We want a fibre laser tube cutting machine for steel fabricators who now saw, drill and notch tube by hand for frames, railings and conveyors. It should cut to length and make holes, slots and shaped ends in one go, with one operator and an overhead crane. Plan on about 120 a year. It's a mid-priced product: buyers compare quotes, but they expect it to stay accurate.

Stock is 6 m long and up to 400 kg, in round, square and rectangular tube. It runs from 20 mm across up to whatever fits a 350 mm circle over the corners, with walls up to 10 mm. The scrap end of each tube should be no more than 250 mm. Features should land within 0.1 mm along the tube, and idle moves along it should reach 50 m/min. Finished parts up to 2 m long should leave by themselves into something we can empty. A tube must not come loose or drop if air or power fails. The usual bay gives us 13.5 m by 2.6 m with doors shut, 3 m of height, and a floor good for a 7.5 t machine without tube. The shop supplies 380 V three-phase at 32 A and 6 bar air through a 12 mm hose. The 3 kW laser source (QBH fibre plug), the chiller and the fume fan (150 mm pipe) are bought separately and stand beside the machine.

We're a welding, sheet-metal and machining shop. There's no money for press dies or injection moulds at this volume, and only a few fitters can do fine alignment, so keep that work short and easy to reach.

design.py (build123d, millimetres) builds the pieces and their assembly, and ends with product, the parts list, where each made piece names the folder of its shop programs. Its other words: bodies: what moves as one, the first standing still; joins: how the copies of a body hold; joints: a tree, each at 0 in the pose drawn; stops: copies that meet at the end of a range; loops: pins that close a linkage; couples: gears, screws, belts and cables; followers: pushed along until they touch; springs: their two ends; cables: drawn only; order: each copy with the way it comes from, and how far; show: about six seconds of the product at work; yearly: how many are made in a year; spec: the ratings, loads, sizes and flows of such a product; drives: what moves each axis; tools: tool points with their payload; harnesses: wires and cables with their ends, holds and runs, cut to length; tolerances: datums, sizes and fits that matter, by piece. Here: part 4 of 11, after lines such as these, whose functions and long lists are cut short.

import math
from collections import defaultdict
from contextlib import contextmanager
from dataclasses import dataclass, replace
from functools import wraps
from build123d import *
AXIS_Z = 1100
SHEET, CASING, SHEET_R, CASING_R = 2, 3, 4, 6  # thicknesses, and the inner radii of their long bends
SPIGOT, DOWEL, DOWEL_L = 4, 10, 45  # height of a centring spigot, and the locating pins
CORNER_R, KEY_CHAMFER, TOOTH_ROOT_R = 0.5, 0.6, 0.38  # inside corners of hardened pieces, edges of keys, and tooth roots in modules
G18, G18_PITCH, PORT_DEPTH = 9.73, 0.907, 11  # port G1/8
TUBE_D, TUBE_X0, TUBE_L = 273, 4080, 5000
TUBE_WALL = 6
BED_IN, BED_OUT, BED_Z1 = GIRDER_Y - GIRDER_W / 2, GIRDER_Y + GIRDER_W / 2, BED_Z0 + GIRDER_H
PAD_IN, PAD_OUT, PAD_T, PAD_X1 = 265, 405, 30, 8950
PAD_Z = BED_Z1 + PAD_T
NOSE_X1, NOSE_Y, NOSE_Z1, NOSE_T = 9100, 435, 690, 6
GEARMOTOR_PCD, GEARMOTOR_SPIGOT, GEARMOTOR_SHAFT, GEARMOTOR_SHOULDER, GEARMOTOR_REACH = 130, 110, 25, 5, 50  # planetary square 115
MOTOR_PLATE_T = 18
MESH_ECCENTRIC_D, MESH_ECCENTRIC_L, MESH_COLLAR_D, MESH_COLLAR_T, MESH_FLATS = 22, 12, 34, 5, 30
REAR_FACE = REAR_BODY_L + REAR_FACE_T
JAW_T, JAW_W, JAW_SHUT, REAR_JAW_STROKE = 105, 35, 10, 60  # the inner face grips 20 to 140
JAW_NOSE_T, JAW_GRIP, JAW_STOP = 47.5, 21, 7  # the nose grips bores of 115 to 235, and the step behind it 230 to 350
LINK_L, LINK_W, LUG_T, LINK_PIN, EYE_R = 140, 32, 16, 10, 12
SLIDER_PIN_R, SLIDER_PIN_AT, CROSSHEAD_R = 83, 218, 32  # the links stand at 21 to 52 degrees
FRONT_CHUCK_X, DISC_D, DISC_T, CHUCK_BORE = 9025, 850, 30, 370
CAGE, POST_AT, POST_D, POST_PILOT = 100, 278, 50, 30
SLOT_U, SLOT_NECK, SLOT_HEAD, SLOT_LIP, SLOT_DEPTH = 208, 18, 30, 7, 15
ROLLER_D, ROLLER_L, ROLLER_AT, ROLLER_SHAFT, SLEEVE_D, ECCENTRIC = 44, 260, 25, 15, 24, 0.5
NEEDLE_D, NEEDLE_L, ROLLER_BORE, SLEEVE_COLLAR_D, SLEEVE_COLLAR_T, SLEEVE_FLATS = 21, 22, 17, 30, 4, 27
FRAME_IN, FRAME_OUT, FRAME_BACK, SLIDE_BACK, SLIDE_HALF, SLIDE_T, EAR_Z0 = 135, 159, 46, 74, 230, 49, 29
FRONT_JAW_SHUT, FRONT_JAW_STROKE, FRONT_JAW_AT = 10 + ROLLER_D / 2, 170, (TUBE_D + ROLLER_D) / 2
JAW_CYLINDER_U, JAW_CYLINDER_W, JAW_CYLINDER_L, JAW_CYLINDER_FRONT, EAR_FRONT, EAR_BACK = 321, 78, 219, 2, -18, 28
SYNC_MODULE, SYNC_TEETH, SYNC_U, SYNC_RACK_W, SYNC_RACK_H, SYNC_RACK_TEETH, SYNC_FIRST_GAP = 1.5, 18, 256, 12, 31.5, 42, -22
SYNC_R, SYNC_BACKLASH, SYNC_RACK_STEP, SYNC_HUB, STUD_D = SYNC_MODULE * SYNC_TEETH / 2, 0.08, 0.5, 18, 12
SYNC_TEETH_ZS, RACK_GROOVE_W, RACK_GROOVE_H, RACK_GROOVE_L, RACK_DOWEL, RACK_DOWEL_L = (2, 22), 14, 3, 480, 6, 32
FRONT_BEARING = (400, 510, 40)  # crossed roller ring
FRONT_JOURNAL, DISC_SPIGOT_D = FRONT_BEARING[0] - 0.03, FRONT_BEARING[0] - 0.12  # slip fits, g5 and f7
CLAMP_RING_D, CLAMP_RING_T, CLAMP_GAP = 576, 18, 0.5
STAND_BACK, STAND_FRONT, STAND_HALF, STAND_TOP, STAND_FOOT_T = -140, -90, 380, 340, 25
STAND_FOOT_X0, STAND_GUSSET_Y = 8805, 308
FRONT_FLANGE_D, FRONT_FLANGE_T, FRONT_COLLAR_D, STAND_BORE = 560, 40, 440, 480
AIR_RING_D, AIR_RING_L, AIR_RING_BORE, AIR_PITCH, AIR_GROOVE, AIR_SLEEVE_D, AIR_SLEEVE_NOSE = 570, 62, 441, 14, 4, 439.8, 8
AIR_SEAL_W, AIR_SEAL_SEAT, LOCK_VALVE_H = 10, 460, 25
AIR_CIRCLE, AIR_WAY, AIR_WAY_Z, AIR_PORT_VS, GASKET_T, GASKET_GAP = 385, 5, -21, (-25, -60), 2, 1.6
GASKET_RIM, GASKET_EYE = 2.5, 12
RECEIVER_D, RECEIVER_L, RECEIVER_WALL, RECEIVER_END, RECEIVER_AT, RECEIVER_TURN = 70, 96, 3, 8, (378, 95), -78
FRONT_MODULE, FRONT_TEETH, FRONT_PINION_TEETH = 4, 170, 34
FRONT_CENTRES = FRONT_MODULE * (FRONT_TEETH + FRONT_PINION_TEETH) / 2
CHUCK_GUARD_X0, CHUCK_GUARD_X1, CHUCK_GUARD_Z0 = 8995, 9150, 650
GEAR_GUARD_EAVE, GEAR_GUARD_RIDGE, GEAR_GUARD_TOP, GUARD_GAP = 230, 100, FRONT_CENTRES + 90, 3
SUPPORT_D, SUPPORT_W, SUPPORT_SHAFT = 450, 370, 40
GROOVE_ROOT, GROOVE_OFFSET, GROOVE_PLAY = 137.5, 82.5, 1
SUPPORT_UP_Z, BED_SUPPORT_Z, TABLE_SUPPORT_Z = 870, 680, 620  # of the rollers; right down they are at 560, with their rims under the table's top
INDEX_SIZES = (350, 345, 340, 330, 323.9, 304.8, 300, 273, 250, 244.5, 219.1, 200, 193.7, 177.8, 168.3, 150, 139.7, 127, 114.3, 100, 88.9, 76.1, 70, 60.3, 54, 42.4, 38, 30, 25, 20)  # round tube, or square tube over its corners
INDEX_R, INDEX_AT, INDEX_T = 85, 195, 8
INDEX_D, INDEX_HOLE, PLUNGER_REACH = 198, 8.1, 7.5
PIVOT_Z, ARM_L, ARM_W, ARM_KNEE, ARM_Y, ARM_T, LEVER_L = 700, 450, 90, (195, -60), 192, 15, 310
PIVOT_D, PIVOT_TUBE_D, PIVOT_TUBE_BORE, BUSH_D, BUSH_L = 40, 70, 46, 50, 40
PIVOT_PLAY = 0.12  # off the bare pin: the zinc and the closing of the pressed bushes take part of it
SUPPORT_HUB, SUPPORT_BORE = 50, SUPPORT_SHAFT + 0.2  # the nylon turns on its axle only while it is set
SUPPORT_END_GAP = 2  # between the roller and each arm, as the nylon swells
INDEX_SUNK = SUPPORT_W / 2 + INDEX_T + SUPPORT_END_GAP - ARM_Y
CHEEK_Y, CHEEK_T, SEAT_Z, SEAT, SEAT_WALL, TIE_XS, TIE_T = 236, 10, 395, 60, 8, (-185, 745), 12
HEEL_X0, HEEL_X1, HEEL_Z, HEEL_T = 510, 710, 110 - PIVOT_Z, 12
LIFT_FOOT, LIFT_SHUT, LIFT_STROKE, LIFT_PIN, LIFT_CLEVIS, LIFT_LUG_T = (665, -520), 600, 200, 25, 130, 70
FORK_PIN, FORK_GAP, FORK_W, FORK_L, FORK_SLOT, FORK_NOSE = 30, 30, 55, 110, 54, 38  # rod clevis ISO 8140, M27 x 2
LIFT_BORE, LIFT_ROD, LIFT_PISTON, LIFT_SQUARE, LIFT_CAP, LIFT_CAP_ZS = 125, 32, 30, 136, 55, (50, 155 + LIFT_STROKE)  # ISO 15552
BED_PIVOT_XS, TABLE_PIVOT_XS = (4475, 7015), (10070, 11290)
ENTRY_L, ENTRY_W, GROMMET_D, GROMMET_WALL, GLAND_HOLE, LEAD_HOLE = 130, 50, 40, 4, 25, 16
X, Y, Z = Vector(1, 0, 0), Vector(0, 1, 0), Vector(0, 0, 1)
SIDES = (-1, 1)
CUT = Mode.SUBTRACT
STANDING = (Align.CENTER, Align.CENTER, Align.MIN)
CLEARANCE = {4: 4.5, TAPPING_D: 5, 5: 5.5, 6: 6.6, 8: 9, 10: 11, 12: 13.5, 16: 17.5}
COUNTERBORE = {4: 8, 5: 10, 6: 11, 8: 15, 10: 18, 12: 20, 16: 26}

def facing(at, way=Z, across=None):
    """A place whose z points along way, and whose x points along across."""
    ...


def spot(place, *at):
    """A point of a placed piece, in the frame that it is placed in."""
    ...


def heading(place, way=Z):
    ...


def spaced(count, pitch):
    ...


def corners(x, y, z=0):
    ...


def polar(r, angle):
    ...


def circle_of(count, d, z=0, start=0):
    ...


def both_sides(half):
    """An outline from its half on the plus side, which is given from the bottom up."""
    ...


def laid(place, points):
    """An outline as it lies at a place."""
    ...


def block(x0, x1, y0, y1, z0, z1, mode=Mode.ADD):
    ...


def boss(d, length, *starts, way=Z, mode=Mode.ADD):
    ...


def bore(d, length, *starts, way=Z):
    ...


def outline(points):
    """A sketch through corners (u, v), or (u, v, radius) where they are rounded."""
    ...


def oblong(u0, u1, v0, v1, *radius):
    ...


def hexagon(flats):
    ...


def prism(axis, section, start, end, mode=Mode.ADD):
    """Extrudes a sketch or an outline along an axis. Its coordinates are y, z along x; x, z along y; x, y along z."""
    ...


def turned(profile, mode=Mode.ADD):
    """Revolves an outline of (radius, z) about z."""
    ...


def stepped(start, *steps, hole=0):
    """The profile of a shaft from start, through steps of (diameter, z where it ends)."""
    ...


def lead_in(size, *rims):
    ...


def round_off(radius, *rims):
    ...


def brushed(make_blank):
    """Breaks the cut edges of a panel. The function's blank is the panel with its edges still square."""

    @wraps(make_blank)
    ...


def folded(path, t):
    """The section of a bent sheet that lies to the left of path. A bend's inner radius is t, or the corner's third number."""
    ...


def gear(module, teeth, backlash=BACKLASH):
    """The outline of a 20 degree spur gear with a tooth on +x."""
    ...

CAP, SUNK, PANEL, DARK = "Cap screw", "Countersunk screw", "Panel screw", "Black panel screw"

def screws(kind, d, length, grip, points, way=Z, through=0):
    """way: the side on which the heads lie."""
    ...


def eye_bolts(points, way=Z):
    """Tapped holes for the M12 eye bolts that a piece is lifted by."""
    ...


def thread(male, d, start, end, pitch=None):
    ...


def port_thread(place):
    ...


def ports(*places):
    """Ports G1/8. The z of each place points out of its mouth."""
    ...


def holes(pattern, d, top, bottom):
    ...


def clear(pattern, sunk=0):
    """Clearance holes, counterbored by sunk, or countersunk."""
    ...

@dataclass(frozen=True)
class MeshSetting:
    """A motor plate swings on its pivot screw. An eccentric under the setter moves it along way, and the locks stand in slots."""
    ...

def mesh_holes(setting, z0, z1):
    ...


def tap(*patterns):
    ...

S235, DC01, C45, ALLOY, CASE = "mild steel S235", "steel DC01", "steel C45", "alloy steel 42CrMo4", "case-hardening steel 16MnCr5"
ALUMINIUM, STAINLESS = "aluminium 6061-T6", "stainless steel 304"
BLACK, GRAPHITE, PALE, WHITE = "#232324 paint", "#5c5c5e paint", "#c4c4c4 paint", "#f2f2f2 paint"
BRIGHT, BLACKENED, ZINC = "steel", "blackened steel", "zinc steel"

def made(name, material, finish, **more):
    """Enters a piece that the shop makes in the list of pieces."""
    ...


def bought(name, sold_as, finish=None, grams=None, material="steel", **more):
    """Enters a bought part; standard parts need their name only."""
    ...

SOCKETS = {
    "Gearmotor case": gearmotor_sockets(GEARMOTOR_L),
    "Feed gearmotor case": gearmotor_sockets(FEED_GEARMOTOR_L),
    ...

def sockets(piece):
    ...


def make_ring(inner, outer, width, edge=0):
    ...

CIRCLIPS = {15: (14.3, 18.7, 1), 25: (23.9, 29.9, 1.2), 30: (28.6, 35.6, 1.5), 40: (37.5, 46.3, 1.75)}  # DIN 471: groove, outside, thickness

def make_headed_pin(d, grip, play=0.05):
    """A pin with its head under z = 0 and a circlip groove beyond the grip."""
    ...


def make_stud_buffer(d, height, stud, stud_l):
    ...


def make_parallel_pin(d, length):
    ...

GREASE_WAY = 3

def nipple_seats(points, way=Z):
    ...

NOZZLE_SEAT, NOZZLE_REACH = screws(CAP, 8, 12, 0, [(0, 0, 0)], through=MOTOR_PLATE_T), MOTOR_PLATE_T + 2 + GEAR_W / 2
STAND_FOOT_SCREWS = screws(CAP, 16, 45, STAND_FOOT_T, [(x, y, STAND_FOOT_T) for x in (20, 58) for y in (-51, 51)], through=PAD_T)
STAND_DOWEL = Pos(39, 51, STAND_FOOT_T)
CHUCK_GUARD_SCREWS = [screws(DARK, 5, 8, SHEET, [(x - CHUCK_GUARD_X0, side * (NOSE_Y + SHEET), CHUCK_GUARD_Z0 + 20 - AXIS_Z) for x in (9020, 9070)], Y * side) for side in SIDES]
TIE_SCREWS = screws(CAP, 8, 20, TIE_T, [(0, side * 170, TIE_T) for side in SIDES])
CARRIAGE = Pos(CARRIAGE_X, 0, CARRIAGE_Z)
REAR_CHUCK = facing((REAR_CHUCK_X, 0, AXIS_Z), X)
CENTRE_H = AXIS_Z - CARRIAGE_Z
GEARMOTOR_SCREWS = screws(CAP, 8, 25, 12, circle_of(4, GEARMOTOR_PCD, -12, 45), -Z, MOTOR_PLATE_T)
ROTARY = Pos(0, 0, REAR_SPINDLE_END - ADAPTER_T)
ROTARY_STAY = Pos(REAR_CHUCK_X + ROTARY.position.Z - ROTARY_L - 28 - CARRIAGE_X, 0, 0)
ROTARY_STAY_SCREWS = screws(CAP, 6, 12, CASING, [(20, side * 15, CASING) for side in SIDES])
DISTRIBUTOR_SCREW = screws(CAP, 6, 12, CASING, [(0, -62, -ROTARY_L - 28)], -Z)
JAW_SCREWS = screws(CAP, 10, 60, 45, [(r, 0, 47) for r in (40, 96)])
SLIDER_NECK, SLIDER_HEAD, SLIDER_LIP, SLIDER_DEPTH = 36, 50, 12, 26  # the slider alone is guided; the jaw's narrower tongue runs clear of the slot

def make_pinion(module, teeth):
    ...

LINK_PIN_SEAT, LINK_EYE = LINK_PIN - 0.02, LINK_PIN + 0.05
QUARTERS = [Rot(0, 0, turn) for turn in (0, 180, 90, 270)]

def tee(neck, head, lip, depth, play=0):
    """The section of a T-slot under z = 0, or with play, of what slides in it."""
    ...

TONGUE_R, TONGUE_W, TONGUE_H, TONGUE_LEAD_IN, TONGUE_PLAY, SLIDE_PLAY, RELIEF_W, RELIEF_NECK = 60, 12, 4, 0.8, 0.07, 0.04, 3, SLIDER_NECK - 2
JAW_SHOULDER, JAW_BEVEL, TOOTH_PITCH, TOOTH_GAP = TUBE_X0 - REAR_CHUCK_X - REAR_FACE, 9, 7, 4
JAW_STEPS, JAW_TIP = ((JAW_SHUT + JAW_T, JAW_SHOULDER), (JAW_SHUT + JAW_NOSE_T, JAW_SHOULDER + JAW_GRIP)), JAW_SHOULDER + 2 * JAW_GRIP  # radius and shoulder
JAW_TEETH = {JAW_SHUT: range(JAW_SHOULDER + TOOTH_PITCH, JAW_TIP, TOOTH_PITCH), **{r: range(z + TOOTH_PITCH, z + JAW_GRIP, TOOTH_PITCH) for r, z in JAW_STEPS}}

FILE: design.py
@made("Jaw slider", ALLOY, BRIGHT)
def make_jaw_slider():
    """The ground flanks of its neck run out into reliefs."""
    pin, lip, sole, nose = SLIDER_PIN_AT - REAR_FACE, -SLIDER_LIP - SLIDE_PLAY, SLIDE_PLAY - SLIDER_DEPTH, JAW_SHUT + JAW_T + JAW_STOP
    slot = both_sides([(TONGUE_W / 2, 1.5 - TONGUE_H, CORNER_R), (TONGUE_W / 2, 2 - TONGUE_LEAD_IN), (TONGUE_W / 2 + TONGUE_LEAD_IN, 2)])
    lug = both_sides([(EYE_R, pin), (EYE_R, sole, 6.5), (2 * EYE_R, sole), (2 * EYE_R, sole + 2)])
    with BuildPart() as part:
        prism("x", tee(SLIDER_NECK, SLIDER_HEAD, SLIDER_LIP, SLIDER_DEPTH, SLIDE_PLAY), SLIDER_HEAD / 2 + 1, nose)
        prism("y", Pos(SLIDER_PIN_R, 0) * outline(lug), -LUG_T, LUG_T)
        boss(2 * EYE_R, 2 * LUG_T, (SLIDER_PIN_R, -LUG_T, pin), way=Y)
        for side in SIDES:
            prism("x", oblong(side * LUG_T / 2, side * SLIDER_HEAD, 2 * pin, sole, CORNER_R), 0, nose, CUT)
            prism("x", oblong(side * RELIEF_NECK / 2, side * SLIDER_HEAD, lip, lip + RELIEF_W, CORNER_R), 0, nose, CUT)
        bore(LINK_PIN_SEAT, LUG_T, (SLIDER_PIN_R, -LUG_T / 2, pin), way=Y)
        prism("y", Pos(TONGUE_R, 0) * outline(slot), -JAW_W, JAW_W, CUT)
        tap(JAW_SCREWS)
    return part.part


@made("Rear jaw", CASE, BLACKENED)
def make_rear_jaw():
    """Its flat inner face grips small tube from outside, and two crowned steps large tube from inside."""
    outer, half, tip = JAW_SHUT + JAW_T, JAW_W / 2, JAW_TIP
    section = both_sides([(half - JAW_BEVEL, JAW_SHUT), (half, JAW_SHUT + JAW_BEVEL), (half, outer + JAW_STOP)])
    with BuildPart() as part:
        prism("z", [(x, y) for y, x in section], 2 - TONGUE_H, tip)
        for r, shoulder in JAW_STEPS:
            turned(oblong(r - 0.04, 2 * outer, shoulder, 2 * tip, CORNER_R), CUT)
        bore(TOOTH_GAP, JAW_W, *[(face, -half, z) for face, gaps in JAW_TEETH.items() for z in gaps], way=Y)
        for side in SIDES:
            prism("y", oblong(TONGUE_R + side * (TONGUE_W - TONGUE_PLAY) / 2, TONGUE_R + side * outer, -TONGUE_H, 2, CORNER_R), -half, half, CUT)
        clear(JAW_SCREWS, tip)
        fillet(part.edges().filter_by(GeomType.CIRCLE).filter_by(lambda edge: abs(2 * edge.radius - COUNTERBORE[JAW_SCREWS.d]) < 0.01).group_by(Axis.Z)[0], CORNER_R)
    return part.part


@made("Distributor stay", S235, ZINC)
def make_distributor_stay():
    with BuildPart() as part:
        prism("y", folded([(0, CENTRE_H - 50), (0, 0), (35, 0)], CASING), -28, 28)
        clear(DISTRIBUTOR_SCREW.at(REAR_CHUCK * ROTARY).within(CARRIAGE * ROTARY_STAY))
        clear(ROTARY_STAY_SCREWS)
    return part.part


@bought("Work tube", f"steel tube {TUBE_D} x {TUBE_WALL}", "#1c1c1d paint", 200000, prop=True)
def make_work_tube():
    return make_ring(TUBE_D - 2 * TUBE_WALL, TUBE_D, TUBE_L, 1)


# ---------------------------------------------------------------- front chuck
# z is the tube axis and y is up. Each disc carries one pair of jaws on its inner face; they slide along the disc's y.

FRONT_CHUCK = facing((FRONT_CHUCK_X, 0, AXIS_Z), X)
DISCS = [Location(), facing((0, 0, CAGE), -Z, Y)]
HALVES = QUARTERS[:2]
FLANGE_BACK, BEARING_BACK = -DISC_T - FRONT_FLANGE_T, STAND_FRONT - FRONT_BEARING[2]
FRONT_MOTOR = facing((0, FRONT_CENTRES, STAND_FRONT), Z, -Y)
FRONT_NOZZLE = facing((-80, FRONT_CENTRES, STAND_FRONT), -Z)
STAND_NIPPLE, STAND_GREASE_WAY = nipple_seats([(-STAND_HALF, 0, BEARING_BACK + FRONT_BEARING[2] / 2)], -X), 4
CLAMP_RING_SCREWS = screws(CAP, 10, 25, 8, circle_of(8, 545, STAND_FRONT + 8, 22.5))
AIR_RING_SCREWS = screws(CAP, 8, 35, 20, circle_of(4, 545, STAND_BACK - 20, 45), -Z)
FRONT_PLATE_SCREWS = screws(CAP, 10, 70, STAND_FRONT - STAND_BACK, [(side * x, y, STAND_BACK) for side in SIDES for x, y in ((185, 315), (235, 275))], -Z, MOTOR_PLATE_T)  # from the stand's open back

FRONT_MESH = MeshSetting(
    FRONT_PLATE_SCREWS.where(lambda p: p.X > 200),
    FRONT_PLATE_SCREWS.where(lambda p: abs(p.X) < 200),
    FRONT_PLATE_SCREWS.where(lambda p: p.X < -200).raised(MESH_COLLAR_T),
    Y,
)
FLANGE_SCREWS = screws(CAP, 12, 40, 26, circle_of(8, 520, -DISC_T - 26, 22.5), -Z)
RING_GEAR_SCREWS = screws(CAP, 12, 40, 26, circle_of(6, 612, -DISC_T - 26, 30), -Z)
POST_SCREWS = screws(SUNK, 12, 50, DISC_T, corners(POST_AT, POST_AT, -DISC_T), -Z)
JAW_CYLINDER = facing((JAW_CYLINDER_U, JAW_CYLINDER_FRONT, JAW_CYLINDER_W / 2), Y, -X)
JAW_CYLINDER_SCREWS = screws(CAP, 8, 90, JAW_CYLINDER_W, [(26, JAW_CYLINDER_W / 2, -8.5), (-26, JAW_CYLINDER_W / 2, 8.5 - JAW_CYLINDER_L)], Y)
ROD_SCREW = screws(CAP, 10, 60, EAR_BACK - EAR_FRONT, [(JAW_CYLINDER_U, EAR_BACK, JAW_CYLINDER_W / 2)], Y)
FRAME_SCREWS = screws(CAP, 8, 35, 19, [(side * 100, FRAME_BACK + 19, ROLLER_AT) for side in SIDES], Y, 20)
SYNC_RACKS = [Pos(side * SYNC_U + SYNC_R, 0, EAR_Z0) for side in SIDES]
SYNC_RACK_SCREWS = screws(CAP, 5, 20, 12, [(SYNC_RACK_W / 2 - SYNC_MODULE, -6, 12)])
SYNC_RACK_DOWEL = facing((SYNC_RACK_W / 2 - SYNC_MODULE, 16, SLIDE_T - EAR_Z0), -Z)
GEAR_GUARD_SCREWS = [screws(DARK, 5, 8, SHEET, [(side * (STAND_HALF + SHEET), y, STAND_FRONT - 15) for y in (-150, 100)], X * side) for side in SIDES]
SLEEVE_U = (FRAME_IN + FRAME_OUT) / 2
STAND_EYES = eye_bolts([(side * 150, STAND_TOP, (STAND_BACK + STAND_FRONT) / 2) for side in SIDES], Y)
DISC_EYE = eye_bolts([(0, DISC_D / 2, -DISC_T / 2)], Y).at(Rot(0, 0, -15))
SLIDE_NIPPLES, GREASE_AT = nipple_seats([(side * SLOT_U, SLIDE_BACK, 12) for side in SIDES], Y), 40
SLEEVE_END, SLEEVE_BORE, SET_SCREW_D = FRAME_OUT + SLEEVE_COLLAR_T, ROLLER_SHAFT + 0.02, 6
JAW_CYLINDER_NAME = "compact double-acting air cylinder 63 x 170, rod tapped M10, both ports G1/8 at the rod end, 10 bar"
SLEWING_RING = "crossed roller bearing 400 x 510 x 40, sealed"


@made("Chuck stand", S235, BLACK)
def make_chuck_stand():
    """With the motor plate it closes the gear guard from behind."""
    sole = PAD_Z + STAND_FOOT_T - AXIS_Z
    with BuildPart() as part:
        prism("z", both_sides([(150, -365, 20), (PAD_IN - 15, sole), (STAND_HALF, sole), (STAND_HALF, GEAR_GUARD_EAVE - 4, 10), (260, STAND_TOP, 10)]), STAND_BACK, STAND_FRONT)
        turned(stepped(STAND_BACK, (STAND_BORE, BEARING_BACK), (FRONT_BEARING[1], STAND_FRONT)), CUT)
        mesh_holes(FRONT_MESH, STAND_BACK, STAND_FRONT)
        tap(STAND_EYES, CLAMP_RING_SCREWS, AIR_RING_SCREWS, STAND_NIPPLE, *GEAR_GUARD_SCREWS)
        holes(STAND_NIPPLE, STAND_GREASE_WAY, 0, STAND_BORE / 2 - STAND_HALF)
    return part.part


@made("Stand foot", S235, BLACK)
def make_stand_foot():
    half = (PAD_OUT - PAD_IN) / 2
    with BuildPart() as part:
        prism("z", oblong(0, PAD_X1 - STAND_FOOT_X0, -half, half, 6), 0, STAND_FOOT_T)
        clear(STAND_FOOT_SCREWS)
        bore(DOWEL, STAND_FOOT_T, spot(STAND_DOWEL), way=-Z)
    return part.part


@made("Stand gusset", S235, BLACK)
def make_stand_gusset():
    with BuildPart() as part:
        prism("y", [(0, 10), (0, 300), (-12, 300), (-72, 15), (-72, 0), (-10, 0)], -6, 6)
    return part.part


@bought("Front bearing inner", SLEWING_RING, BRIGHT, 10500)
def make_front_bearing_inner():
    return make_ring(FRONT_BEARING[0], 453, FRONT_BEARING[2], 1.5)


@bought("Front bearing outer", SLEWING_RING, BRIGHT, 13000)
def make_front_bearing_outer():
    """Grease goes round its groove, and through two holes to the rollers."""
    _, outside, width = FRONT_BEARING
    with BuildPart() as part:
        add(make_ring(453.2, outside, width, 1.5))
        turned(oblong(outside / 2 - 2.5, outside / 2, width / 2 - 3, width / 2 + 3), CUT)
        bore(GREASE_WAY, outside, (0, -outside / 2, width / 2), way=Y)
    return part.part


@made("Clamp ring", C45, BLACKENED)
def make_clamp_ring():
    """Its nose nips the bearing's outer ring, and its flange stays clear of the stand."""
    with BuildPart() as part:
        turned(stepped(STAND_FRONT, (FRONT_BEARING[1] - 2, STAND_FRONT + CLAMP_GAP), (CLAMP_RING_D, STAND_FRONT + CLAMP_RING_T), hole=STAND_BORE))
        clear(CLAMP_RING_SCREWS, CLAMP_RING_T)
    return part.part


# Air for the jaws: the fixed ring has four grooves, to shut and to open each pair. From each groove two ways lead through
# sleeve, spindle and rear disc to lock valves in the disc's rim, and from there a short hose to each cylinder of the pair.
# Air is fed whenever the chuck stands. Before it turns the grooves are vented: their seals lift off, and the lock valves keep the cylinders filled.
# A receiver in each shutting line adds 0.25 l to the air that is locked in, and a radio switch on it stops the machine when a tenth of the grip is lost.


@dataclass(frozen=True)
class AirWay:
    groove: float  # z of the groove that feeds it
    at: Vector  # where it runs along the spindle
    disc_port: Location
    cylinder_port: Location

    @property
    def valve_port(self):
        return self.disc_port * Pos(0, 0, LOCK_VALVE_H)


AIR_MIDDLE, AIR_SLEEVE_BACK, SPINDLE_END = STAND_BACK - AIR_RING_L / 2, STAND_BACK - AIR_RING_L - 4, BEARING_BACK + AIR_SLEEVE_NOSE + GASKET_GAP
AIR_GROOVES = [AIR_MIDDLE + z for z in spaced(4, AIR_PITCH)]
AIR_RING_PORTS = [Rot(0, 0, angle) * facing((AIR_RING_D / 2 - 1, 0, z), X) for z, angle in zip(AIR_GROOVES, spaced(4, 10))]
NOTCH_U, PORT_SPOT, AIR_FEED_L = JAW_CYLINDER_U + JAW_CYLINDER_W / 2 - LOCK_VALVE_H, 16, (AIR_RING_D - AIR_SEAL_SEAT) / 2 + 2
JAW_CYLINDER_PORTS = [facing((-JAW_CYLINDER_W / 2, 27, v - JAW_CYLINDER_FRONT), -X) for v in AIR_PORT_VS]
JAW_SEATS = [disc * half for disc in DISCS for half in HALVES]
NOTCHES = [laid(seat, oblong(NOTCH_U, DISC_D / 2 + 20, AIR_PORT_VS[1] - 22, AIR_PORT_VS[0] + 22, 11)) for seat in JAW_SEATS]
AIR_WAYS = [
    AirWay(AIR_GROOVES[k // 2 * 2 + line], heading(seat, (math.sqrt(AIR_CIRCLE**2 / 4 - v**2), v, 0)), facing(heading(seat, (NOTCH_U, v, 0)) + Z * AIR_WAY_Z, heading(seat, X)), seat * JAW_CYLINDER * JAW_CYLINDER_PORTS[line])
    for k, seat in enumerate(JAW_SEATS)
    for line, v in enumerate(AIR_PORT_VS)
]
LOCK_VALVES = [facing(heading(seat, (NOTCH_U, sum(AIR_PORT_VS) / 2, 0)) + Z * AIR_WAY_Z, heading(seat, X), Z.cross(heading(seat, X))) for seat in JAW_SEATS]
LOCK_VALVE_XS = spaced(2, AIR_PORT_VS[0] - AIR_PORT_VS[1])
AIR_SLEEVE_SCREWS = screws(CAP, 6, 60, 48, circle_of(6, AIR_CIRCLE, SPINDLE_END - 48), -Z)
GASKET_ZS = (SPINDLE_END - GASKET_GAP / 2, -DISC_T - SPIGOT - GASKET_GAP / 2)
RECEIVERS = [facing(heading(seat, (*RECEIVER_AT, 0)), Z, heading(seat, (*polar(1, RECEIVER_TURN), 0))) for seat in JAW_SEATS]
RECEIVER_STUD, RECEIVER_PORT = screws(CAP, 10, 16, 0, [(0, 0, 0)]), facing((-RECEIVER_D / 2 - 3, 0, RECEIVER_L / 2), -X)


@made("Front spindle", C45, BLACKENED)
def make_front_spindle():
    seat = FRONT_BEARING[0]
    with BuildPart() as part:
        turned(stepped(SPINDLE_END, (FRONT_JOURNAL, STAND_FRONT), (FRONT_COLLAR_D, FLANGE_BACK), (FRONT_FLANGE_D - 0.06, -DISC_T), hole=CHUCK_BORE))
        bore(seat, SPIGOT + GASKET_GAP, (0, 0, -DISC_T), way=-Z)
        lead_in(1, (seat, SPINDLE_END), (seat, -DISC_T), (FRONT_FLANGE_D, FLANGE_BACK), (FRONT_FLANGE_D, -DISC_T))
        round_off(1, (FRONT_JOURNAL, STAND_FRONT))
        round_off(3, (FRONT_COLLAR_D, FLANGE_BACK))
        bore(AIR_WAY, -SPINDLE_END, *[way.at for way in AIR_WAYS], way=-Z)
        clear(FLANGE_SCREWS, 20)
        tap(AIR_SLEEVE_SCREWS)
    return part.part


@made("Air sleeve", ALLOY, BRIGHT)
def make_air_sleeve():
    """It is centred in the bearing, and clamps its inner ring against the spindle's collar."""
    land, nose, back, end = AIR_SLEEVE_D / 2, FRONT_JOURNAL / 2, AIR_SLEEVE_BACK, BEARING_BACK + AIR_SLEEVE_NOSE
    with BuildPart() as part:
        turned([(CHUCK_BORE / 2, back), (land - 1.5, back), (land, back + 4), (land, BEARING_BACK), (nose, BEARING_BACK), (nose, end), (CHUCK_BORE / 2, end)])
        lead_in(1, (2 * nose, end), (CHUCK_BORE, back))
        round_off(1, (2 * nose, BEARING_BACK))
        for way in AIR_WAYS:
            bore(AIR_WAY, AIR_WAY - way.groove, way.at, way=-Z)
            bore(AIR_GROOVE, land, way.at + Z * way.groove, way=way.at.normalized())
        clear(AIR_SLEEVE_SCREWS, AIR_RING_L)
    return part.part


@made("Port gasket", "rubber NBR", "black rubber")
def make_port_gasket():
    """A narrow rim carries an eye round each air way. The rubber has room to spread, so that the screws' force goes into the metal."""
    rim, circle = FRONT_BEARING[0] / 2 - 0.1, AIR_CIRCLE / 2
    with BuildPart() as part:
        with BuildSketch():
            Circle(rim)
            Circle(rim - GASKET_RIM, mode=CUT)
            with Locations(*[facing(way.at, Z, way.at) for way in AIR_WAYS]):
                Circle(GASKET_EYE / 2)
                Rectangle(rim - GASKET_RIM / 2 - circle, GASKET_EYE, align=(Align.MIN, Align.CENTER))
                Circle((AIR_WAY + 1) / 2, mode=CUT)
        extrude(amount=GASKET_T / 2, both=True)
    return part.part


@made("Air ring", ALUMINIUM, "aluminium", threads=[port_thread(port) for port in AIR_RING_PORTS])
def make_air_ring():
    back = STAND_BACK - AIR_RING_L
    with BuildPart() as part:
        turned(stepped(back, (AIR_RING_D, STAND_BACK), (STAND_BORE - 0.04, STAND_BACK + SPIGOT), hole=AIR_RING_BORE))
        lead_in(1, (AIR_RING_D, back), (STAND_BORE, STAND_BACK + SPIGOT), (AIR_RING_BORE, STAND_BACK + SPIGOT))
        for z, port in zip(AIR_GROOVES, AIR_RING_PORTS):
            bore(AIR_SEAL_SEAT, AIR_SEAL_W, (0, 0, z - AIR_SEAL_W / 2))
            bore(PORT_SPOT, 2, spot(port), way=heading(port))
            bore(AIR_WAY, AIR_FEED_L, spot(port), way=heading(port, -Z))
        ports(*AIR_RING_PORTS)
        clear(AIR_RING_SCREWS, AIR_RING_L)
    return part.part


@bought("Air seal", "lift-off profile seal 440 x 10 for the air ring of a front-end chuck, NBR", "black rubber", 90, "rubber NBR")
def make_air_seal():
    """Air behind it presses it on the standing sleeve, as drawn, and passes the holes in its web. Vented, it springs back 0.5 clear of the sleeve."""
    foot, lip, half = AIR_SLEEVE_D / 2, AIR_SEAL_SEAT / 2 - 0.5, AIR_SEAL_W / 2
    section = both_sides([(2.5, foot + 3.5), (2.5, foot), (half, foot), (half, foot + 6), (half + 0.2, lip), (half - 1, lip), (half - 2, foot + 6)])
    with BuildPart() as part:
        turned([(r, z) for z, r in section])
        for at in circle_of(8, AIR_SLEEVE_D, 0, 22.5):
            bore(3.5, 8, at, way=Vector(at).normalized())
    return part.part


LOCK_VALVE_THREADS = [entry for x in LOCK_VALVE_XS for entry in (thread(True, G18, (x, 0, 0), (x, 0, -8), G18_PITCH), port_thread(Pos(x, 0, LOCK_VALVE_H)))]


@bought("Lock valve", "double pilot-operated check valve for air, with two captive hollow screws G1/8, 10 bar", "aluminium", 110, "aluminium", threads=LOCK_VALVE_THREADS)
def make_lock_valve():
    """Air in either line opens the check of the other. Its poppets are not drawn"""
    with BuildPart() as part:
        prism("z", oblong(-28, 28, -8.5, 17, 2), 0, LOCK_VALVE_H - 5)
        for x in LOCK_VALVE_XS:
            prism("z", Pos(x, 0) * outline(hexagon(14)), 0, LOCK_VALVE_H)
            boss(G18, 8, (x, 0, 0), way=-Z)
            bore(AIR_GROOVE, LOCK_VALVE_H, (x, 0, -8))
            ports(Pos(x, 0, LOCK_VALVE_H))
    return part.part


@bought("Air receiver", "air receiver 0.25 l, 16 bar, with M10 stud, two push-in fittings 6 and a gauge port G1/8", "aluminium", 340, "aluminium", threads=[thread(True, RECEIVER_STUD.d, (0, 0, 0), (0, 0, -RECEIVER_STUD.length)), port_thread(RECEIVER_PORT)])
def make_air_receiver():
    with BuildPart() as part:
        add(make_stud_buffer(RECEIVER_D, RECEIVER_L, RECEIVER_STUD.d, RECEIVER_STUD.length))
        sockets("Air receiver")
        bore(RECEIVER_D - 2 * RECEIVER_WALL, RECEIVER_L - 2 * RECEIVER_END, (0, 0, RECEIVER_END))
        bore(AIR_GROOVE, RECEIVER_D / 2, *[spot(socket.mouth) for socket in SOCKETS["Air receiver"].values()], way=-X)
        boss(PORT_SPOT, PORT_DEPTH - 1, spot(RECEIVER_PORT), way=X)
        ports(RECEIVER_PORT)
    return part.part


@bought("Grip switch", "radio pressure switch for air chucks, G1/8, 2 to 10 bar, with lithium cell", "black plastic", 45, "PA6", threads=[thread(True, G18, (0, 0, 0), (0, 0, -8), G18_PITCH)])
def make_grip_switch():
    with BuildPart() as part:
        add(make_stud_buffer(22, 48, G18, 8))
        prism("z", hexagon(24), 0, 8)
    return part.part


@made("Ring gear", ALLOY, BRIGHT)
def make_ring_gear():
    with BuildPart() as part:
        prism("z", Rot(0, 0, 90) * gear(FRONT_MODULE, FRONT_TEETH), FLANGE_BACK, -DISC_T)
        bore(FRONT_FLANGE_D, FRONT_FLANGE_T, (0, 0, FLANGE_BACK))
        lead_in(1, (FRONT_FLANGE_D, FLANGE_BACK), (FRONT_FLANGE_D, -DISC_T))
        clear(RING_GEAR_SCREWS, 20)
    return part.part


@made("Front pinion", ALLOY, BRIGHT)
def make_front_pinion():
    return make_pinion(FRONT_MODULE, FRONT_PINION_TEETH)


@made("Front motor plate", S235, BLACKENED)
def make_front_motor_plate():
    with BuildPart() as part:
        prism("z", both_sides([(262, 245, 10), (262, STAND_TOP - 6, 10), (GEAR_GUARD_RIDGE - 4, GEAR_GUARD_TOP - 6, 10)]), STAND_FRONT, STAND_FRONT + MOTOR_PLATE_T)
        bore(590, MOTOR_PLATE_T, (0, 0, STAND_FRONT))
        bore(GEARMOTOR_SPIGOT, MOTOR_PLATE_T, spot(FRONT_MOTOR))
        tap(*FRONT_MESH.patterns, NOZZLE_SEAT.at(FRONT_NOZZLE))
        tap(GEARMOTOR_SCREWS.at(FRONT_MOTOR))
    return part.part


STUD_SEATS = screws(CAP, 10, 16, 0, [(side * SYNC_U, 0, 0) for side in SIDES])
RACK_BACK = SYNC_R + SYNC_RACK_W - SYNC_MODULE + SLIDE_PLAY  # from a pinion's axis to the wall that keeps its rack in mesh
RACK_GROOVES = [oblong(u + side * (RACK_BACK - RACK_GROOVE_W), u + side * RACK_BACK, -RACK_GROOVE_L / 2, RACK_GROOVE_L / 2, 6.5) for u in (-SYNC_U, SYNC_U) for side in SIDES]


def make_disc(driven):
    with BuildPart() as part:
        turned(oblong(CHUCK_BORE / 2, DISC_D / 2, -DISC_T, 0))
        lead_in(2, (DISC_D, -DISC_T), *[(CHUCK_BORE, -DISC_T)] * (not driven))
        if driven:
            turned(oblong(CHUCK_BORE / 2, DISC_SPIGOT_D / 2, -DISC_T - SPIGOT, -DISC_T))
            lead_in(1, (FRONT_BEARING[0], -DISC_T - SPIGOT))
            tap(FLANGE_SCREWS, RING_GEAR_SCREWS, RECEIVER_STUD.at(*RECEIVERS))
            for notch in NOTCHES:
                prism("z", notch, -DISC_T, 0, CUT)
            for way in AIR_WAYS:
                bore(AIR_WAY, DISC_T, way.at + Z * (AIR_WAY_Z + AIR_WAY), way=-Z)
                bore(AIR_GROOVE, NOTCH_U, way.at + Z * AIR_WAY_Z, way=heading(way.disc_port))
                ports(way.disc_port)
        for side in SIDES:
            prism("y", Pos(side * SLOT_U, 0) * outline(tee(SLOT_NECK, SLOT_HEAD, SLOT_LIP, SLOT_DEPTH)), -DISC_D / 2, DISC_D / 2, CUT)
        for groove in RACK_GROOVES:
            prism("z", groove, -RACK_GROOVE_H, 0, CUT)
        bore(POST_PILOT, SPIGOT + 0.5, *corners(POST_AT, POST_AT), way=-Z)
        clear(POST_SCREWS)
        tap(JAW_CYLINDER_SCREWS.at(*[half * JAW_CYLINDER for half in HALVES]), STUD_SEATS, DISC_EYE)
    return part.part


@made("Rear disc", C45, BLACKENED)
def make_rear_disc():
    return make_disc(True)


@made("Front disc", C45, BLACKENED)
def make_front_disc():
    return make_disc(False)


@made("Disc post", C45, BLACKENED)
def make_disc_post():
    with BuildPart() as part:
        turned(stepped(-SPIGOT, (POST_PILOT - 0.03, 0), (POST_D, CAGE), (POST_PILOT - 0.03, CAGE + SPIGOT)))
        lead_in(1, (POST_PILOT, -SPIGOT), (POST_D, 0), (POST_D, CAGE), (POST_PILOT, CAGE + SPIGOT))
        holes(POST_SCREWS.at(*DISCS).within(Pos(POST_AT, POST_AT)), POST_SCREWS.d, 0, -POST_SCREWS.floor)
    return part.part


@made("Jaw slide", "ductile iron GJS-600", BLACKENED)
def make_jaw_slide():
    """Its origin lies on the disc's face, under the middle of the roller. Grease leaves by a groove across each foot."""
    notch, sole = FRAME_OUT + 9, SLIDE_PLAY - SLOT_DEPTH
    with BuildPart() as part:
        prism("z", both_sides([(notch, FRAME_BACK, 8.5), (notch, EAR_FRONT), (SLIDE_HALF, EAR_FRONT), (SLIDE_HALF, SLIDE_BACK)]), SLIDE_PLAY, SLIDE_T)
        for side, reach, nipple in zip(SIDES, (SLIDE_HALF + 16, JAW_CYLINDER_U + 14), SLIDE_NIPPLES.seats):
            ear = [(SLIDE_HALF - 2, EAR_FRONT), (reach, EAR_FRONT, 3), (reach, EAR_BACK, 3), (SLIDE_HALF, EAR_BACK, 8.5), (SLIDE_HALF, SLIDE_BACK), (SLIDE_HALF - 2, SLIDE_BACK)]
            prism("z", [(side * u, *rest) for u, *rest in ear], EAR_Z0, SLIDE_T)
            prism("y", Pos(side * SLOT_U, 0) * outline(tee(SLOT_NECK, SLOT_HEAD, SLOT_LIP, SLOT_DEPTH, SLIDE_PLAY)), EAR_FRONT, SLIDE_BACK)
            block(side * notch, side * SLIDE_HALF, GREASE_AT - 3, GREASE_AT + 3, sole, sole + 1, CUT)
            bore(GREASE_WAY + 1, nipple.position.Z + 4 - sole, (side * SLOT_U, GREASE_AT, sole))
        holes(SLIDE_NIPPLES, GREASE_WAY, 0, GREASE_AT - SLIDE_BACK)
        tap(SLIDE_NIPPLES)
        clear(ROD_SCREW)
        clear(FRAME_SCREWS, 10)
        clear(SYNC_RACK_SCREWS.at(*SYNC_RACKS), 10)
        bore(RACK_DOWEL, SLIDE_T - EAR_Z0, *[spot(rack * SYNC_RACK_DOWEL) for rack in SYNC_RACKS], way=-Z)
    return part.part


@made("Roller frame", C45, BLACKENED)
def make_roller_frame():
    with BuildPart() as part:
        prism("z", both_sides([(FRAME_IN, ROLLER_D / 2 + 4, 8.5), (FRAME_IN, -19, 2), (FRAME_OUT, -19, 2), (FRAME_OUT, FRAME_BACK, 2)]), ROLLER_AT - 21, ROLLER_AT + 21)
        bore(SLEEVE_D, 2 * FRAME_OUT, (-FRAME_OUT, 0, ROLLER_AT + ECCENTRIC), way=X)
        bore(SET_SCREW_D, 21, *[(side * SLEEVE_U, 0, ROLLER_AT) for side in SIDES])
        tap(FRAME_SCREWS)
    return part.part


@made("Jaw roller", "bearing steel 100Cr6", BLACKENED)
def make_jaw_roller():
    half = ROLLER_L / 2
    with BuildPart() as part:
        Cylinder(ROLLER_D / 2, ROLLER_L)
        chamfer(part.edges().filter_by(GeomType.CIRCLE), 2)
        turned(stepped(-half, (NEEDLE_D, NEEDLE_L - half), (ROLLER_BORE, half - NEEDLE_L), (NEEDLE_D, half)), CUT)
        lead_in(0.5, (NEEDLE_D, -half), (NEEDLE_D, half))
        round_off(1, (NEEDLE_D, NEEDLE_L - half), (NEEDLE_D, half - NEEDLE_L))
    return part.part


@bought("Needle bearing", "drawn cup needle bearing HK 1522, 15 x 21 x 22", BRIGHT, 20)
def make_needle_bearing():
    return make_ring(ROLLER_SHAFT + 0.04, NEEDLE_D + 0.04, NEEDLE_L, 0.8)


@made("Roller shaft", "bearing steel 100Cr6", BRIGHT)
def make_roller_shaft():
    groove, _, t = CIRCLIPS[ROLLER_SHAFT]
    d, end = ROLLER_SHAFT, SLEEVE_END + 3.5
    with BuildPart() as part:
        turned(stepped(-end, (d, -SLEEVE_END - t - 0.1), (groove, -SLEEVE_END), (d, SLEEVE_END), (groove, SLEEVE_END + t + 0.1), (d, end)))
        lead_in(0.5, (d, -end), (d, end))
    return part.part


@made("Eccentric sleeve", C45, BLACKENED)
def make_eccentric_sleeve():
    """A spanner on the flats of its collar turns it, to true the roller."""
    length = FRAME_OUT - ROLLER_L / 2 - 0.2
    with BuildPart() as part:
        boss(SLEEVE_COLLAR_D, SLEEVE_COLLAR_T, (ECCENTRIC, 0, 0))
        block(-SLEEVE_COLLAR_D, SLEEVE_COLLAR_D, -SLEEVE_FLATS / 2, SLEEVE_FLATS / 2, 0, SLEEVE_COLLAR_T, Mode.INTERSECT)
        boss(SLEEVE_D - 0.03, length, (ECCENTRIC, 0, 0), way=-Z)
        lead_in(1, (SLEEVE_D, -length))
        bore(SLEEVE_BORE, length + SLEEVE_COLLAR_T, (0, 0, -length))  # on ground shafting
    return part.part


@bought("Sleeve set screw", "ISO4026 M6x8")
def make_sleeve_set_screw():
    with BuildPart() as part:
        turned([(0, -8), (2.4, -8), (3, -7.4), (3, 0), (0, 0)])
        prism("z", hexagon(3), -3.1, 0, CUT)
    return part.part


@made("Jaw rack", ALLOY, BRIGHT)
def make_jaw_rack():
    """Its pitch line is the y axis, and its teeth point to -x. Its back slides along a groove in the disc."""
    m, lean = SYNC_MODULE, math.tan(math.radians(20))
    pitch, half = math.pi * m, math.pi * m / 4 + SYNC_BACKLASH / 2
    gaps = [SYNC_FIRST_GAP - k * pitch for k in range(SYNC_RACK_TEETH)]
    teeth = [(x, y + side * (half - x * lean)) for y in gaps for x, side in ((-m, 1), (1.25 * m, 1), (1.25 * m, -1), (-m, -1))]
    with BuildPart() as part:
        prism("z", [(SYNC_RACK_W - m, EAR_BACK), (-m, EAR_BACK), *teeth, (-m, -220), (SYNC_RACK_W - m, -220)], -SYNC_RACK_H, 0)
        block(-SYNC_RACK_W, SYNC_RACK_W, -220, EAR_FRONT, -SYNC_RACK_STEP, 0, CUT)  # passes under the other slide
        tap(SYNC_RACK_SCREWS)
        bore(RACK_DOWEL, SLIDE_T + RACK_GROOVE_H, spot(SYNC_RACK_DOWEL), way=-Z)
    return part.part


@made("Jaw pinion", ALLOY, BRIGHT)
def make_jaw_pinion():
    with BuildPart() as part:
        prism("z", gear(SYNC_MODULE, SYNC_TEETH, SYNC_BACKLASH), *SYNC_TEETH_ZS)
        boss(SYNC_HUB, 29.8, (0, 0, 0.1))
        round_off(1, *[(SYNC_HUB, z) for z in SYNC_TEETH_ZS])
        bore(STUD_D, 30)
    return part.part


@bought("Rack dowel", f"ISO2338 {RACK_DOWEL}x{RACK_DOWEL_L}")
def make_rack_dowel():
    return make_parallel_pin(RACK_DOWEL, RACK_DOWEL_L)


@bought("Pinion stud", "shoulder screw ISO 7379, 12 x 30, M10", BLACKENED, 52, threads=[thread(True, STUD_SEATS.d, (0, 0, 0), (0, 0, -STUD_SEATS.length))])
def make_pinion_stud():
    with BuildPart() as part:
        turned(stepped(-STUD_SEATS.length, (STUD_SEATS.d, 0), (STUD_D - 0.04, 30), (18, 39)))
        prism("z", hexagon(6), 34, 39, CUT)
    return part.part


@bought("Jaw cylinder", JAW_CYLINDER_NAME, "aluminium", 1750, "aluminium", threads=[port_thread(port) for port in JAW_CYLINDER_PORTS])
def make_jaw_cylinder():
    half, ends = JAW_CYLINDER_W / 2, (-17, -32 - FRONT_JAW_STROKE)
    with BuildPart() as part:
        prism("z", oblong(-half, half, -half, half, 5), -JAW_CYLINDER_L, 0)
        turned(stepped(ends[1], (63, ends[0]), (16.06, 0)), CUT)
        ports(*JAW_CYLINDER_PORTS)
        for port, end in zip(JAW_CYLINDER_PORTS, ends):  # a duct in the profile's corner leads to each end
            duct = spot(port, 0, 0, -PORT_DEPTH)
            bore(AIR_WAY, abs(end - duct.Z) + 3, duct, way=Z * math.copysign(1, end - duct.Z))
            bore(AIR_GROOVE, 22, (duct.X, duct.Y, end), way=Vector(-duct.X, -duct.Y).normalized())
        clear(JAW_CYLINDER_SCREWS)
    return part.part


@bought("Jaw cylinder rod", JAW_CYLINDER_NAME, "chrome", 450, threads=[thread(False, 10, (0, 0, 0), (0, 0, -20))])
def make_jaw_cylinder_rod():
    piston = JAW_CYLINDER_FRONT - 17 - (FRONT_JAW_SHUT + FRONT_JAW_STROKE + EAR_FRONT)
    with BuildPart() as part:
        turned(stepped(piston - 15, (62.94, piston), (16, 0)))
        bore(10, 20, way=-Z)
    return part.part


@made("Gear guard", DC01, BLACK)
def make_gear_guard():
    """Its legs reach down to the girders. Two wings and a crest close it against the chuck guard."""
    leg, sole, top, front = STAND_HALF + SHEET, BED_Z1 + GUARD_GAP - AXIS_Z, GEAR_GUARD_TOP, -DISC_T - GUARD_GAP
    wing = folded([(leg, front - 4 * SHEET), (leg, front - SHEET), (NOSE_Y + SHEET, front - SHEET)], SHEET)
    with BuildPart() as part:
        prism("z", folded(both_sides([(leg, sole), (leg, GEAR_GUARD_EAVE), (GEAR_GUARD_RIDGE, top)]), SHEET), STAND_FRONT - 30, front)
        block(-leg, leg, sole, GEAR_GUARD_EAVE - 6, front - 3 * SHEET, front, CUT)
        for side in SIDES:
            prism("y", [(side * x, *rest) for x, *rest in wing], sole, GEAR_GUARD_EAVE - 9)
        prism("x", folded([(top, front), (top, SHEET - DISC_T), (top - 8, SHEET - DISC_T)], SHEET), 6 - GEAR_GUARD_RIDGE, GEAR_GUARD_RIDGE - 6)
        prism("z", both_sides([(205, top - 120), (205, top - 100), (GEAR_GUARD_RIDGE + 6, top - 6)]), -DISC_T, SHEET - DISC_T)
        bore(2 * (NOSE_Y + SHEET + GUARD_GAP), SHEET, (0, 0, -DISC_T))
        prism("x", oblong(2 * sole, PAD_Z + STAND_FOOT_T + GUARD_GAP - AXIS_Z, STAND_BACK, PAD_X1 + GUARD_GAP - FRONT_CHUCK_X, GUARD_GAP), -leg, leg, CUT)  # over the stand's feet
        clear(GEAR_GUARD_SCREWS[0] + GEAR_GUARD_SCREWS[1])
        prism("x", oblong(-12, 12, STAND_BACK, STAND_NIPPLE.seats[0].position.Z + 12, 8), -STAND_HALF - SHEET, -STAND_HALF, CUT)
    return part.part


def guard_arch(half, x0, x1, mode=Mode.ADD):
    boss(2 * half, x1 - x0, (x0, 0, 0), way=X, mode=mode)
    block(x0, x1, -half, half, CHUCK_GUARD_Z0 - AXIS_Z, 0, mode)


@made("Chuck guard", DC01, BLACK)
@brushed
def make_chuck_guard():
    with BuildPart() as part:
        guard_arch(NOSE_Y + SHEET, 0, CHUCK_GUARD_X1 - CHUCK_GUARD_X0)
        guard_arch(NOSE_Y, 0, CHUCK_GUARD_X1 - CHUCK_GUARD_X0, CUT)
        clear(CHUCK_GUARD_SCREWS[0] + CHUCK_GUARD_SCREWS[1])
    return part.part


@made("Chuck guard face", DC01, BLACK)
@brushed
def make_chuck_guard_face():
    with BuildPart() as part:
        guard_arch(NOSE_Y + SHEET, 0, SHEET)
        bore(DISC_D + 6, SHEET, way=X)
    return part.part


# ---------------------------------------------------------------- supports

LIFT_BASE, LIFT_BASE_ANGLE = math.hypot(*LIFT_FOOT), math.degrees(math.atan2(LIFT_FOOT[1], LIFT_FOOT[0]))
ARM_UP = math.degrees(math.asin((SUPPORT_UP_Z - PIVOT_Z) / ARM_L))


def lever_angle(length):
    """The lever's angle when the cylinder's pins are so far apart."""
    return LIFT_BASE_ANGLE - math.degrees(math.acos((LIFT_BASE**2 + LEVER_L**2 - length**2) / (2 * LIFT_BASE * LEVER_L)))


LEVER_SET = lever_angle(LIFT_SHUT) - ARM_UP
BED_ARM, TABLE_ARM = (math.degrees(math.asin((z - PIVOT_Z) / ARM_L)) for z in (BED_SUPPORT_Z, TABLE_SUPPORT_Z))
SUPPORTS = [*((Pos(x, 0, PIVOT_Z) * Rot(0, 0, 180), BED_ARM) for x in BED_PIVOT_XS), *((Pos(x, 0, PIVOT_Z), TABLE_ARM) for x in TABLE_PIVOT_XS)]
AXLE_SCREWS = [screws(CAP, 16, 45, ARM_T, [(ARM_L, side * (ARM_Y + ARM_T), 0)], Y * side) for side in SIDES]
INDEX_PLATE = Pos(0, 0, SUPPORT_W / 2 - INDEX_SUNK)
CHEEK_EDGE, CHEEK_TIE_XS = SEAT_Z - PIVOT_Z - 80, (-50, 260)  # the hoses are tied under this edge
INDEX_SCREWS = screws(SUNK, 10, 40, INDEX_T, circle_of(2, 124, INDEX_T)).at(INDEX_PLATE)
LIFT_CYLINDER = f"air cylinder ISO 15552, {LIFT_BORE} x {LIFT_STROKE}, with piston magnet, rear clevis and rod clevis ISO 8140 M27 x 2"
PLUNGER, PLUNGER_PULL, PLUNGER_THREAD = "index plunger M16 x 1.5, pin 8", 8, thread(True, 16, (0, 0, 0), (0, 0, -ARM_T), 1.5)


def index_angle(tube_d):
    """How far the groove's deepest side is turned from the top to carry this tube at the chucks' height. The sizes lie to either side in turn."""
    return SIDES[INDEX_SIZES.index(tube_d) % 2] * math.degrees(math.acos((tube_d / 2 + GROOVE_ROOT - (AXIS_Z - SUPPORT_UP_Z)) / GROOVE_OFFSET))


def tube_seat(tube_d):
    """The axis, along z, of the seat that a roller has for this tube."""
    return Rot(0, 0, -index_angle(tube_d)) * facing((0, AXIS_Z - SUPPORT_UP_Z + GROOVE_PLAY / 2, 0), X)

@made("Support cheek", S235, BLACK)
def make_support_cheek():
    seat, (back, front) = SEAT_Z - PIVOT_Z, TIE_XS
    edge = [(back - 30, seat), (back + 35, seat), (back + 35, CHEEK_EDGE, 10), (HEEL_X0, CHEEK_EDGE, 10), (HEEL_X0, HEEL_Z), (HEEL_X1, HEEL_Z, 3 * HEEL_T), (HEEL_X1, seat), (front + 30, seat), (front + 30, seat + 70, 20), (140, seat + 70, 60), (45, 45, 40), (-45, 45, 40), (back - 30, seat + 50, 20)]
    with BuildPart() as part:
        prism("y", edge, -CHEEK_T / 2, CHEEK_T / 2)
        bore(PIVOT_D, CHEEK_T, (0, -CHEEK_T / 2, 0), way=Y)
        bore(LEAD_HOLE, CHEEK_T, *[(x, -CHEEK_T / 2, CHEEK_EDGE + 20) for x in CHEEK_TIE_XS], way=Y)
    return part.part


@made("Support tie", S235, BLACK)
def make_support_tie():
    with BuildPart() as part:
        Box(SEAT, 2 * CHEEK_Y, TIE_T, align=STANDING)
        clear(TIE_SCREWS)
    return part.part


@made("Support heel", S235, BLACK)
def make_support_heel():
    with BuildPart() as part:
        prism("y", folded([(0, 0), (HEEL_X1 - HEEL_X0, 0, 2 * HEEL_T), (HEEL_X1 - HEEL_X0, 200)], HEEL_T), -CHEEK_Y, CHEEK_Y)
    return part.part


@made("Cylinder lug", S235, BLACK)
def make_cylinder_lug():
    floor = HEEL_Z + HEEL_T - LIFT_FOOT[1]
    with BuildPart() as part:
        prism("y", [(-55, floor), (5, floor), (26, -20, 20), (26, 30, 26), (-24, 30, 26)], -LIFT_LUG_T / 2, LIFT_LUG_T / 2)
        bore(LIFT_PIN, LIFT_LUG_T, (0, -LIFT_LUG_T / 2, 0), way=Y)
    return part.part


@made("Pivot tube", S235, BLACK)
def make_pivot_tube():
    length = 2 * CHEEK_Y - 1
    with BuildPart() as part:
        boss(PIVOT_TUBE_D, length)
        turned(stepped(0, (BUSH_D, BUSH_L - 0.3), (PIVOT_TUBE_BORE, length + 0.3 - BUSH_L), (BUSH_D, length)), CUT)
    return part.part


@bought("Plain bush", "sintered bronze bush 40 x 50 x 40", "bronze", 190, "sintered bronze")
def make_plain_bush():
    return make_ring(PIVOT_D + 0.02, BUSH_D + 0.06, BUSH_L)


@made("Pivot pin", C45, ZINC)
def make_pivot_pin():
    return make_headed_pin(PIVOT_D, 2 * (CHEEK_Y + CHEEK_T), PIVOT_PLAY)


@made("Foot pin", C45, ZINC)
def make_foot_pin():
    return make_headed_pin(LIFT_PIN, LIFT_CLEVIS)


@made("Clevis pin", C45, ZINC)
def make_clevis_pin():
    return make_headed_pin(FORK_PIN, FORK_W)


PLUNGER_AT = (ARM_L + polar(INDEX_R, INDEX_AT)[0], polar(INDEX_R, INDEX_AT)[1])


@made("Support arm", S235, BLACK)
def make_support_arm():
    with BuildPart() as part:
        with BuildSketch(Plane.XZ):
            for a, b in ((Vector(0, 0), Vector(ARM_KNEE)), (Vector(ARM_KNEE), Vector(ARM_L, 0))):
                SlotCenterPoint((a + b) / 2, b, ARM_W)
            fillet(vertices().sort_by_distance((ARM_KNEE[0], ARM_KNEE[1] + ARM_W / 2, 0))[0], 60)
        extrude(amount=ARM_T / 2, both=True)
        for d, (x, z) in ((PIVOT_TUBE_D + 0.2, (0, 0)), (CLEARANCE[16], (ARM_L, 0)), (16, PLUNGER_AT)):
            bore(d, ARM_T, (x, -ARM_T / 2, z), way=Y)
    return part.part


@made("Support lever", S235, BLACK)
def make_support_lever():
    with BuildPart() as part:
        prism("y", [(-55, -60, 50), (LEVER_L + 32, -30, 28), (LEVER_L + 32, 30, 28), (-55, 60, 50)], -FORK_GAP / 2, FORK_GAP / 2)
        for d, x in ((PIVOT_TUBE_D + 0.2, 0), (FORK_PIN, LEVER_L)):
            bore(d, FORK_GAP, (x, -FORK_GAP / 2, 0), way=Y)
    return part.part


@made("Support roller", "PA6 cast", "#bdbdbd plastic")
def make_support_roller():
    """The groove is widest and deepest toward +y and narrows toward -y, through a seat for each size.

    The plunger locks it at the tube's size. A square tube turns in the seat of its corner circle.
    """
    with BuildPart() as part:
        Cylinder(SUPPORT_D / 2, SUPPORT_W)
        for d in INDEX_SIZES:
            with Locations(tube_seat(d)):
                Cylinder((d + GROOVE_PLAY) / 2, SUPPORT_D, mode=CUT)
        bore(INDEX_D + 0.5, INDEX_SUNK, spot(INDEX_PLATE))
        boss(SUPPORT_HUB, ARM_Y - SUPPORT_END_GAP, way=-Z)  # it and the index plate keep the roller between the arms
        Cylinder(SUPPORT_BORE / 2, 2 * ARM_Y, mode=CUT)
        lead_in(1, (SUPPORT_BORE, SUPPORT_END_GAP - ARM_Y), (SUPPORT_BORE, INDEX_PLATE.position.Z))
        tap(INDEX_SCREWS)
    return part.part
